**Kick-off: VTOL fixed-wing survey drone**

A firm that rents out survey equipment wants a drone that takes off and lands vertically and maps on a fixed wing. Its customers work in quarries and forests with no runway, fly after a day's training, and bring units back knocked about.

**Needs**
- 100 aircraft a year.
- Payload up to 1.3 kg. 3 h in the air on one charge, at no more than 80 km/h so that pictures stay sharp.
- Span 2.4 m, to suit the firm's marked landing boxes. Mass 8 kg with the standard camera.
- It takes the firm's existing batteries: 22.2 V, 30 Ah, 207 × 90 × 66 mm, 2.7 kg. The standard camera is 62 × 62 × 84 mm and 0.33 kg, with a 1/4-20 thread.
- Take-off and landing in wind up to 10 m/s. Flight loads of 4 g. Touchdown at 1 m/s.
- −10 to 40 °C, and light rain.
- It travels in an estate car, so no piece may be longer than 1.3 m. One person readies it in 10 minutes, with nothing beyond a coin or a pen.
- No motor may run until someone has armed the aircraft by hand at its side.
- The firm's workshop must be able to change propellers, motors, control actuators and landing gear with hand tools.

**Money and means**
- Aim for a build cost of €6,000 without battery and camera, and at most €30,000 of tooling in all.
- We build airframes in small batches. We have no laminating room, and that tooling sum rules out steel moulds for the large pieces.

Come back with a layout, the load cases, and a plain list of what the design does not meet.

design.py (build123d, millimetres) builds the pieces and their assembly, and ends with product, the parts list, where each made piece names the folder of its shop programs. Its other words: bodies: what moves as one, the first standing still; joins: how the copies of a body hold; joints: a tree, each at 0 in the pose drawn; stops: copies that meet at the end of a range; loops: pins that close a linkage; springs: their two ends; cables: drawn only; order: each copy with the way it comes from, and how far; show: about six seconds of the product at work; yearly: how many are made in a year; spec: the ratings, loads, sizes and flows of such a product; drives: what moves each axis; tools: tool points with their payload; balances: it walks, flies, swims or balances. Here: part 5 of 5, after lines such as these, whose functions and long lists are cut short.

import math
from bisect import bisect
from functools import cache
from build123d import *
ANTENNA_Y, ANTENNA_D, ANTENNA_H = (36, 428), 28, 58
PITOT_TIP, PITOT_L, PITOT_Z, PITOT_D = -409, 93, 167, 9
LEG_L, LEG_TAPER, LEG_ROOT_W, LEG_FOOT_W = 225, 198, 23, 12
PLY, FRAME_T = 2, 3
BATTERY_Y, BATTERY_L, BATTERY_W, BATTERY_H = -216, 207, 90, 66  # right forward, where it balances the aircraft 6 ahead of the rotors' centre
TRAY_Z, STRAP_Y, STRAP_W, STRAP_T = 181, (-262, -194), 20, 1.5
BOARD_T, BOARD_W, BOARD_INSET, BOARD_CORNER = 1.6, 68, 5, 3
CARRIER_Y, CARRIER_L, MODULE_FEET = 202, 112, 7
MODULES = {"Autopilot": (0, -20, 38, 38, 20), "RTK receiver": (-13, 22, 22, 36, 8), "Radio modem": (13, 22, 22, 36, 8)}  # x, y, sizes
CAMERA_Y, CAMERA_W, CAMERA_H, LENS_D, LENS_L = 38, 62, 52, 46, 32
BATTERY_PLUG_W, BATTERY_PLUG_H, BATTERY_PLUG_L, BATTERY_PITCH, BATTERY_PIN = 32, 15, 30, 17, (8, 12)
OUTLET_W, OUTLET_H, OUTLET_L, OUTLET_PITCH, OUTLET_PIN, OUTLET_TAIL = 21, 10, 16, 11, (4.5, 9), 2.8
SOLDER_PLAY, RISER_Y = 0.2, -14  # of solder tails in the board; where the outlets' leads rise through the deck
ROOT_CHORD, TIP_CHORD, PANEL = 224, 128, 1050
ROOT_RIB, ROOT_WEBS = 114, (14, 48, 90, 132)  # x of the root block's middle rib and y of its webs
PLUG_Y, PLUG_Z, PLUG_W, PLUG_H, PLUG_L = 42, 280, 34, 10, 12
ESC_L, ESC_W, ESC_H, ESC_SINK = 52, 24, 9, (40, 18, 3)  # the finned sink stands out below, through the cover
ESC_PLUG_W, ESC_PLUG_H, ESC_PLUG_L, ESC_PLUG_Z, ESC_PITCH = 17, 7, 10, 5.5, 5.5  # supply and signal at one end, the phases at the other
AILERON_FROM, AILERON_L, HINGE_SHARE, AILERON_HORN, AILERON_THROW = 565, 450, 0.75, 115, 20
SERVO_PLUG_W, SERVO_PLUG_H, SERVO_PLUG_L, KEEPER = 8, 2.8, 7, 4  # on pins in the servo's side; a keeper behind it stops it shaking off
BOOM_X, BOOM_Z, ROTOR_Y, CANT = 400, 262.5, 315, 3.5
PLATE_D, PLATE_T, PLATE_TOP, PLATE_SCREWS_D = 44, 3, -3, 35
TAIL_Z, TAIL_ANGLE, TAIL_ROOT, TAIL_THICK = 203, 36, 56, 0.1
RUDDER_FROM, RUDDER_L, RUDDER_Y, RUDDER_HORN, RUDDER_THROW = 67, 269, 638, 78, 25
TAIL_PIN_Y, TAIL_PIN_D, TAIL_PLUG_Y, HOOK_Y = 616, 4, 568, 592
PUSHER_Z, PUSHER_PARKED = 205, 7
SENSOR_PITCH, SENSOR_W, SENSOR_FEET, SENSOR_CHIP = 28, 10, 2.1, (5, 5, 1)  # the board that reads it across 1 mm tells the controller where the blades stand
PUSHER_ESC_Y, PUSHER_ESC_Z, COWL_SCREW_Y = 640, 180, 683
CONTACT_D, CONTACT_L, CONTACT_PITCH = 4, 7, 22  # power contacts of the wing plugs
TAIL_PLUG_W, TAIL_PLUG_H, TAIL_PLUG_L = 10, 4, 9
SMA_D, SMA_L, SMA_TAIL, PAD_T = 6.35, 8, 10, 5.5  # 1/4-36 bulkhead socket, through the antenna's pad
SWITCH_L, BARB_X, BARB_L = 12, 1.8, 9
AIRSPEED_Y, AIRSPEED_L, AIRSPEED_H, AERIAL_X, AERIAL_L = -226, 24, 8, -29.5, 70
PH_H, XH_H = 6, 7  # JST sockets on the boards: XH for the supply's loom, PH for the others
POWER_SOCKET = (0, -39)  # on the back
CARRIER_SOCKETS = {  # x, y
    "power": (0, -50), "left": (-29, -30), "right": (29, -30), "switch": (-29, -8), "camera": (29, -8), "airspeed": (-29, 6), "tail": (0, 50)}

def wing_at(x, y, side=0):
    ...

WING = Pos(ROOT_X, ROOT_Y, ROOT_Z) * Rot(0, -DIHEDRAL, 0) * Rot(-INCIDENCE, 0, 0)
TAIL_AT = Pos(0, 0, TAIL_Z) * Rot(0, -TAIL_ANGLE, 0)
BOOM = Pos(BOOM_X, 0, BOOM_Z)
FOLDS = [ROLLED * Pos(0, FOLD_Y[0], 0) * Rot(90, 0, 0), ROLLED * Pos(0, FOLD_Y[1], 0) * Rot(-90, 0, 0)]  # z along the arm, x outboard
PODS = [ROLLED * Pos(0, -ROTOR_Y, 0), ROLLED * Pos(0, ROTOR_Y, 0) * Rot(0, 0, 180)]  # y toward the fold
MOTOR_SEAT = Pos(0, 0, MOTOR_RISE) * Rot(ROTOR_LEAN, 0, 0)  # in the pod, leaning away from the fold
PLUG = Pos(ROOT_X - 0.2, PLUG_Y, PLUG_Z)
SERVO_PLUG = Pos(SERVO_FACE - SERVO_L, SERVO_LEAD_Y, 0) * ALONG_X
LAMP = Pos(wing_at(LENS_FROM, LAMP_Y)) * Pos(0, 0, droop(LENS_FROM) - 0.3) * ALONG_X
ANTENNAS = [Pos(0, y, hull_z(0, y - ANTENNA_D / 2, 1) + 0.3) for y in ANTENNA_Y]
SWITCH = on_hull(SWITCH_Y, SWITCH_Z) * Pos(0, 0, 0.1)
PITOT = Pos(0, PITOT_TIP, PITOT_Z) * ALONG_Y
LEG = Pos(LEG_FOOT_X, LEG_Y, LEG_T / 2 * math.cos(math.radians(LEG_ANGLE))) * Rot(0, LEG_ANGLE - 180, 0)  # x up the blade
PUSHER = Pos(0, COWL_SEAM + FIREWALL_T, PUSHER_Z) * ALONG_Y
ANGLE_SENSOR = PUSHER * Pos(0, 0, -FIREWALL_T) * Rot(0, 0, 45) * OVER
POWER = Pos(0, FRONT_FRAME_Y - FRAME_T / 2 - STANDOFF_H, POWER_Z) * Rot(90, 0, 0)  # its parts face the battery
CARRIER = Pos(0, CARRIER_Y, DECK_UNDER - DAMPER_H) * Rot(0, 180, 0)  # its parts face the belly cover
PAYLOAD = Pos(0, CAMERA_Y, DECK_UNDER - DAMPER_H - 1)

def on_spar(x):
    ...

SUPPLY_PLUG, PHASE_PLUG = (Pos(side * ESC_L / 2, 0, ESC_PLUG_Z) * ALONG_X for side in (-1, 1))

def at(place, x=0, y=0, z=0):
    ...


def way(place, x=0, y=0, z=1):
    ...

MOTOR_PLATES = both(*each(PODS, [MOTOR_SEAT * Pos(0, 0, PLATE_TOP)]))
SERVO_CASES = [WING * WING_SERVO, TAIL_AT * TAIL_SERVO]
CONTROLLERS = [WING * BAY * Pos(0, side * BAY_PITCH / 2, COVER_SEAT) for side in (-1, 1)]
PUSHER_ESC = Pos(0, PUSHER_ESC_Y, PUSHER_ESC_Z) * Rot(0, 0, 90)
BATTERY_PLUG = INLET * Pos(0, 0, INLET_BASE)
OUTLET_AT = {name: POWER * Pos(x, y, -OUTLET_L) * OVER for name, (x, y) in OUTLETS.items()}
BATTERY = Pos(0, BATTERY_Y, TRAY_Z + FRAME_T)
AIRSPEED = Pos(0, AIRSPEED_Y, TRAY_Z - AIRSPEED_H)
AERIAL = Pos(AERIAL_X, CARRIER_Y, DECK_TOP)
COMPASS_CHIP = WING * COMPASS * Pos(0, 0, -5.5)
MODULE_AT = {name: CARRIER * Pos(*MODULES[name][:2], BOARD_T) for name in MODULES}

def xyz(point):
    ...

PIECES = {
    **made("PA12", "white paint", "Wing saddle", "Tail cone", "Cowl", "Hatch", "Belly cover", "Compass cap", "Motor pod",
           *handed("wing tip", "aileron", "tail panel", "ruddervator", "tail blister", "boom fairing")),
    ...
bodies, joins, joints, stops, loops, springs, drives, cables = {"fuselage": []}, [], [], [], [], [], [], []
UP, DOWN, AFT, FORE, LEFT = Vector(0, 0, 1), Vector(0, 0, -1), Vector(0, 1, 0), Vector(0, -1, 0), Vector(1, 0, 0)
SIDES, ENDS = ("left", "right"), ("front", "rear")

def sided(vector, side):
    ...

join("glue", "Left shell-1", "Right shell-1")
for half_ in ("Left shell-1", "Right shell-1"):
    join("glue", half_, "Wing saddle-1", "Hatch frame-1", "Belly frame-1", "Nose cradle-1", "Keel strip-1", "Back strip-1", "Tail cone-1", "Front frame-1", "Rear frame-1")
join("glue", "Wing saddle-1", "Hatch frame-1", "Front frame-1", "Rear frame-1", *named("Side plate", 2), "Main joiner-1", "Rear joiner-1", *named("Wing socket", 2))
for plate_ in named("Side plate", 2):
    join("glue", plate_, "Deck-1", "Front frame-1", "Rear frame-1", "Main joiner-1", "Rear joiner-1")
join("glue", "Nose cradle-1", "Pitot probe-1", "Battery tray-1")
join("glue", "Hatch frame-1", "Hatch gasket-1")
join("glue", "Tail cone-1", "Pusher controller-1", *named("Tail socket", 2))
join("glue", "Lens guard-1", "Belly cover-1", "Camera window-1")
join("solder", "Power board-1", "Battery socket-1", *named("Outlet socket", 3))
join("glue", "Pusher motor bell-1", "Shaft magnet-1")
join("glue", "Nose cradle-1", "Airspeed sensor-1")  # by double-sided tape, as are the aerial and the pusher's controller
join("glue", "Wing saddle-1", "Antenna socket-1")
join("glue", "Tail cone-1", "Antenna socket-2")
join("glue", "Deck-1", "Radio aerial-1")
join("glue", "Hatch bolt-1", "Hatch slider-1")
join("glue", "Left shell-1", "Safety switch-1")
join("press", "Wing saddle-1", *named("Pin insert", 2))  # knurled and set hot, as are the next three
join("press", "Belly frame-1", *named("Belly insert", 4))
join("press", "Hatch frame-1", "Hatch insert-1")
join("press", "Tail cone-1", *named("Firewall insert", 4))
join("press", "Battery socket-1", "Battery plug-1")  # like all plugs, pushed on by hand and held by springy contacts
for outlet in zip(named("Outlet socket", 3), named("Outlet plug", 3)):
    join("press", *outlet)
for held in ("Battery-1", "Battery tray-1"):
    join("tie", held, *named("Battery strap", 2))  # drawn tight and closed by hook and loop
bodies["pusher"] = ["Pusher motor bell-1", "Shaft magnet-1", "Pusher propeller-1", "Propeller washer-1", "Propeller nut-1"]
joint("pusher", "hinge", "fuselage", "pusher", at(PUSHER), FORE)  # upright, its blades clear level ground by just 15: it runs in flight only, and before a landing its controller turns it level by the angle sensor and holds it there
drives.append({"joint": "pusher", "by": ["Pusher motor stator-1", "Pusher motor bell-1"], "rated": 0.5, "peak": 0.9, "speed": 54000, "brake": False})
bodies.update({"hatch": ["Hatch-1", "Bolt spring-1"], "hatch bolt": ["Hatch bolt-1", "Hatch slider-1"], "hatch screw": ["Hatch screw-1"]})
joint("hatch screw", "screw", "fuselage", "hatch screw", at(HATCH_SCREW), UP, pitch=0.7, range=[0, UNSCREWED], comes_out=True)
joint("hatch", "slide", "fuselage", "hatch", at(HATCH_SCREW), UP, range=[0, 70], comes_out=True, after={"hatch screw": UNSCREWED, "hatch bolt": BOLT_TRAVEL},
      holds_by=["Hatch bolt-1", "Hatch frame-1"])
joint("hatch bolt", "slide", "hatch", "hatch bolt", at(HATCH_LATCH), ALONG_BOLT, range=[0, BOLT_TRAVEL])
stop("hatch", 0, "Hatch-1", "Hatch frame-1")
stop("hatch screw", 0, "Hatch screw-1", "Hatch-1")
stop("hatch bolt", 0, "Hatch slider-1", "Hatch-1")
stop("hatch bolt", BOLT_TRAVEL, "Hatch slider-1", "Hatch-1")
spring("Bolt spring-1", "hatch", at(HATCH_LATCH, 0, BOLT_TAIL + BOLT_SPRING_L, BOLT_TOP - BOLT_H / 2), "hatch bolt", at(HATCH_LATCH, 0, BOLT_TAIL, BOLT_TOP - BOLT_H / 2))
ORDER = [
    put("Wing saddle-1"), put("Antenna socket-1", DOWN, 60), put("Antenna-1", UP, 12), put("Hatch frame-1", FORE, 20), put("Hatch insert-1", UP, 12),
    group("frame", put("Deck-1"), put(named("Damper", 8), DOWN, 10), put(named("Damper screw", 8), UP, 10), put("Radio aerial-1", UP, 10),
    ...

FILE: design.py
# ---------------------------------------------------------------- wiring
# 22.2 V: the battery, 30 Ah, through 8 AWG leads and its plug (the main isolator) to the power board, with its 160 A of slow fuses and its shunt.
#   Cruise takes 10 A, hover 52 A, and full throttle on all five motors 184 A, for seconds.
#   From the board's three outlets (90 A) 12 AWG pairs feed each wing's socket and the pusher's controller (60 A).
#   In a wing two 14 AWG pairs feed the lift controllers (50 A each). Each pair is twisted, for the compass, and drawn lying together
#   Each controller drives its motor through three sleeved 16 AWG phase leads: 36 A at the most on a lift motor, and 40 A on the pusher.
#   The pusher's propeller takes 0.86 N m and 39 A at 8,100 rpm, standing, on 22.2 V; on a full battery the controller's limit of 40 A holds it there.
#   The controller feeds the angle sensor with 5 V. The pusher's phase leads part at bullet plugs before the firewall, which are not drawn
#   A lift motor's leads are 20 longer than drawn, for what a fold takes. Those of servos, lift controllers and lamps have 60 to spare, to be unplugged outside
# 6 V, twice 5 A, from two fused converters on the power board, through the carrier board. The left rail feeds the left aileron's and ruddervator's servos (3 A together)
#   and the left lamp through its resistor; the right rail those on the right. Each rail has two 3 A contacts in the supply's loom, and each servo a 2 A contact of its own.
# 5 V, 3 A, likewise: autopilot, RTK receiver, radio modem, compass and airspeed sensor.    12 V, 1 A, likewise: the camera.
# A servo's lead has three cores (minus, plus, signal), an I2C sensor's four, a lamp's two. The sleeved looms, the switch's lead and the coaxial leads carry their own returns.
# The autopilot's outputs go to the five controllers and four servos by the wing and tail looms; its inputs are the shunt, the battery's voltage, both
# I2C sensors and the safety switch. Until that switch is pressed no motor gets a signal; the radio's stop command and the battery plug stop them too.

def cable(d, colour, *stretches):
    """A lead by the corners of its way, as pairs of a body and its points. Each corner is bent to a little over three diameters."""
    corners = [(body, Vector(point)) for body, points in zip(stretches[::2], stretches[1::2]) for point in points]
    ways = [(b - a).normalized() for (_, a), (_, b) in zip(corners, corners[1:])]
    through = [[corners[0][0], xyz(corners[0][1]), xyz(ways[0])]]
    for (body, point), before, after in zip(corners[1:], ways, ways[1:]):
        reach = 3.1 * d * math.tan(math.radians(before.get_angle(after)) / 2)
        through += [[body, xyz(point - before * reach), xyz(before)], [body, xyz(point + after * reach), xyz(after)]] if reach > 1 else [[body, xyz(point), xyz((before + after).normalized())]]
    cables.append({"d": d, "finish": f"{colour} rubber", "through": through + [[corners[-1][0], xyz(corners[-1][1]), xyz(ways[-1])]]})


def ribbon(colours, across, body, points, d=0.9):
    """A flat lead, with its cores side by side."""
    for k, colour in enumerate(colours):
        cable(d, colour, body, [Vector(point) + across * d * (k - (len(colours) - 1) / 2) for point in points])


def from_outlet(name, pole, top):
    """The way from an outlet's plug up through the deck, to the height top."""
    start = at(OUTLET_AT[name], 0, OUTLET_PITCH * (pole - 0.5), OUTLET_L)
    x = start.X + 4.4 * (0.5 - pole)
    return [start, Vector(x, RISER_Y, start.Z), Vector(x, RISER_Y, top)]


def socket(name, low, offset=0):
    """The way into a socket of the carrier board: up from the height low."""
    mouth = at(CARRIER, *CARRIER_SOCKETS[name], BOARD_T + (XH_H if name == "power" else PH_H)) + LEFT * offset
    return [(mouth.X, mouth.Y, low), mouth]


def module_face(name, y, low):
    face = at(MODULE_AT[name], 0, y, MODULE_FEET + MODULES[name][4])
    return [(face.X, face.Y, low), face]


def inside(x, y, z=0):
    """A point in the left wing, z above the middle of its thickness."""
    return at(WING * Pos(wing_at(x, y)), z=z)


def lead_from_plug(y, z=0):
    return [at(PLUG, PLUG_L, y, z), at(PLUG, PLUG_L + 12, y, z)]


def into_controller(end, y):
    return [at(CONTROLLERS[end] * SUPPLY_PLUG, 0, y, -ESC_PLUG_L - reach) for reach in (6, 0)]


def in_lane(end, y, z):
    """From the wing's plug to the front (0) or rear (1) controller, y aft of the lane's middle and z above it."""
    return [inside(x, lane + y, z) for x, lane in (((66, 96), (121, 96), (137, 84), (180, 84)), ((66, 102), (180, 102)))[end]]


POLES = ("red", "black")
SERVO_CORES, SENSOR_CORES = ("brown", "red", "orange"), ("red", "yellow", "white", "black")
BATTERY_TOP = TRAY_Z + FRAME_T + BATTERY_H
for pole, colour in enumerate(POLES):
    plug_ = at(BATTERY_PLUG, BATTERY_PITCH * (0.5 - pole), 0, BATTERY_PLUG_L)
    x, y = plug_.X, BATTERY_Y + BATTERY_L / 2 - 20
    cable(6, colour, "fuselage", [(x, y, BATTERY_TOP), (x, y, plug_.Z), plug_])
    x = 14 * (0.5 - pole)
    cable(4, colour, "fuselage", [*from_outlet("pusher", pole, 259), (x, 275, 259), (x, 535, 198), (x, 595, 198), (x, 608, 185), (x, PUSHER_ESC_Y - ESC_L / 2, 185)])
    x = BARB_X * (1 - 2 * pole)
    cable(3.2, "white", "fuselage", [at(PITOT, x, 0, PITOT_L + BARB_L), (x, -302, PITOT_Z), (x, -285, 172), (x / 0.6, -258, 176), at(AIRSPEED, x / 0.6, -AIRSPEED_L / 2 - 5, 3)])

mouth = at(POWER, *POWER_SOCKET, -XH_H)
cable(5, "grey", "fuselage", [mouth, (0, -32, mouth.Z), (-39, -6, 189), (-39, 105, 189), *socket("power", 189)])
ribbon(SERVO_CORES, LEFT, "fuselage", [at(ANGLE_SENSOR, z=SENSOR_FEET + BOARD_T + reach) for reach in (0, 10)] + [at(PUSHER_ESC, ESC_L / 2 - 5, 0, ESC_H)])
cable(5.5, "black", "fuselage", [at(PUSHER_ESC, ESC_L / 2, 0, ESC_H / 2), at(PUSHER, 0, PUSHER_Z - PUSHER_ESC_Z - ESC_H / 2, 0)])
cable(1.6, "white", "fuselage", [*socket("tail", 207)[::-1], (10.5, 540, 193), (10.5, 600, 194), (10.5, 610, 182), (10.5, PUSHER_ESC_Y - ESC_L / 2, 182)])
cable(3, "grey", "fuselage", [at(SWITCH, z=-SWITCH_L), at(SWITCH, z=-SWITCH_L - 18), (46, -20, 199), (46, 105, 199), (29, 128, 199), *socket("switch", 199)])
ribbon(SENSOR_CORES, LEFT, "fuselage", [at(AIRSPEED, 0, AIRSPEED_L / 2, 3), (0, -206, 176), (0, -186, 167), (0, -45, 169), (37, -10, 184), (37, 120, 192), *socket("airspeed", 192)])
cable(3, "grey", "fuselage", [(-20, CAMERA_Y + CAMERA_W / 2, 197), (-20, 105, 197), (-29, 130, 197), *socket("camera", 197)])
cable(2.5, "brown", "fuselage", [at(ANTENNAS[0], z=-SMA_TAIL), (0, ANTENNA_Y[0], 277), (14, 72, 268), (14, 118, 266), (14, 118, 193), *module_face("RTK receiver", -10, 193)])
cable(2.5, "brown", "fuselage", [at(ANTENNAS[1], z=-SMA_TAIL), (0, ANTENNA_Y[1], 236), (16, 380, 236), (16, 275, 199), *module_face("RTK receiver", 10, 199)])
cable(1.8, "brown", "fuselage", [at(AERIAL, 0, 28, 1), at(AERIAL, 0, 28, 8), (-20, 275, 249), (-20, 275, 202), *module_face("Radio modem", 10, 202)])

for side in (0, 1):
    wing, turned = f"{SIDES[side]} wing", lambda *points: [sided(Vector(point), side) for point in points]
    for pole, colour in enumerate(POLES):
        riser, y = from_outlet("left", pole, 259), CONTACT_PITCH * (pole - 0.5)
        cable(4, colour, "fuselage", turned(*riser, (riser[-1].X, PLUG_Y + y - 6, 261), (56, PLUG_Y + y, PLUG_Z), at(PLUG, -PLUG_L, y)))
        for end in (0, 1):
            lane = in_lane(end, 0, 1.6 if pole == end else -1.6)
            cable(3.2, colour, wing, turned(*lead_from_plug(y + 3.4 * end - 1.7), *lane, *into_controller(end, ESC_PITCH * (2 * pole - 1))))
    cable(4, "grey", "fuselage", turned(*socket("left", 206)[::-1], (29, 125, 206), (52, 100, 206), (52, PLUG_Y, 219), (52, PLUG_Y, PLUG_Z), at(PLUG, -PLUG_L)))
    for end in (0, 1):
        cable(1.6, "white", wing, turned(*lead_from_plug(2 * end - 4, -2), *in_lane(end, 2.6, 0), *into_controller(end, 0)))
        start, reach = at(CONTROLLERS[end] * PHASE_PLUG, z=ESC_PLUG_L), (-30, 84)[end]
        cable(5.5, "black", wing, turned(start, (BOOM_X - 1, start.Y - 4 * end, 285), at(BOOM, y=reach), at(FOLDS[end], z=-14)),
              f"{ENDS[end]} {SIDES[side]} arm", turned(at(FOLDS[end], z=14), at(PODS[end], y=40), at(PODS[end] * MOTOR_SEAT, 0, PLATE_D / 2, -1.4)))
    ribbon(SERVO_CORES, AFT, wing, turned(*lead_from_plug(0, 2), inside(56, 110, 3), inside(181, 110, 3), inside(270, 97, 4), inside(340, 94, 1), inside(445, 78), inside(559, 66),
                                          at(SERVO_CASES[0] * SERVO_PLUG, z=-28), at(SERVO_CASES[0] * SERVO_PLUG, z=-SERVO_PLUG_L)))
    ribbon(POLES, UP, wing, turned(*lead_from_plug(-3, 2), inside(56, 107, 3), inside(181, 107, 3), inside(270, 94, 4), inside(340, 91, 1), inside(445, 70), inside(559, 56),
                                   inside(620, 48), inside(626, 30, 4), inside(697, 24, 4), inside(701, 42), inside(815, 36), inside(920, 26), inside(1026, 14), inside(1044, 4),
                                   inside(1055, 0), at(WING * LAMP, z=-14), at(WING * LAMP, z=-4)))
    ribbon(SERVO_CORES, LEFT, "fuselage", turned(*socket("tail", 209, 4)[::-1], (13, 500, 200), (13, 552, 200), at(TAIL_AT, 20, TAIL_PLUG_Y), at(TAIL_AT, TAIL_ROOT - TAIL_PLUG_L, TAIL_PLUG_Y)))
    ribbon(SERVO_CORES, AFT, "fuselage", turned(at(TAIL_AT, TAIL_ROOT + TAIL_PLUG_L, TAIL_PLUG_Y), at(SERVO_CASES[1] * SERVO_PLUG, z=-SERVO_PLUG_L)))
ribbon(SENSOR_CORES, AFT, "left wing", [*lead_from_plug(3.5, 2), inside(56, 115, 3), inside(ROOT_RIB + 4, 118), inside(131, 136), at(COMPASS_CHIP, -16, 0, 1.25), at(COMPASS_CHIP, -10, 0, 1.25)])


# ---------------------------------------------------------------- the product

def flight(turns, pusher, roll=0, pitch=0):
    """Rotors and pusher at so many turns, and the servos' throws as shares of their travel."""
    move = {f"{ENDS[end]} {SIDES[side]} rotor": 360 * turns * (1 if side == end else -1) for side in (0, 1) for end in (0, 1)}
    for side, name in enumerate(SIDES):
        move.update({f"{name} aileron servo": AILERON_THROW * roll * (1 - 2 * side), f"{name} ruddervator servo": RUDDER_THROW * pitch})
    return {**move, "pusher": 360 * pusher}


product = {
    "name": "VTOL fixed-wing survey drone",
    "yearly": 100,
    "balances": True,
    "pieces": PIECES,
    "bodies": bodies,
    "joins": joins,
    "joints": joints,
    "stops": stops,
    "loops": loops,
    "springs": springs,
    "drives": drives,
    "cables": cables,
    "order": ORDER,
    "tools": [{"on": "Payload plate-1", "at": xyz(at(PAYLOAD, z=-CAMERA_H / 2)), "payload_kg": 1.3}],
    "show": [
        {"light": True, "seconds": 0.3},
        {"move": flight(4, 0), "seconds": 1.6, "steady": True},
        {"move": flight(7, 3, 0, 1), "seconds": 1.2, "steady": True},
        {"move": flight(7, 6, 1, -1), "seconds": 1, "steady": True},
        {"move": flight(7, 9, -1, 0), "seconds": 1, "steady": True},
        {"move": flight(10, 10), "seconds": 1.2, "steady": True}],
    "spec": {"size": [2400, 1150, None], "grams": 8000, "volts": 22.2, "watts": 230, "run_hours": 3, "loads": [  # a rotor's full thrust; a wing's lift less its weight, payload and battery at 4 g; a landing at 1 m/s
        {"on": "Wing spar-1", "newtons": 100, "way": xyz(UP), "at": xyz(at(WING * on_spar(PANEL / 2)))},
        {"on": "Front leg-1", "newtons": 250, "way": xyz(UP), "at": xyz(at(LEG, LEG_FOOT_W / 2))},
        {"on": "Motor plate-1", "newtons": 36, "way": xyz(way(MOTOR_PLATES[0])), "at": xyz(at(MOTOR_PLATES[0]))},
        {"on": "Payload plate-1", "newtons": 51, "way": xyz(DOWN), "at": xyz(at(PAYLOAD))},
        {"on": "Battery tray-1", "newtons": 106, "way": xyz(DOWN), "at": xyz(at(BATTERY))}]},
}
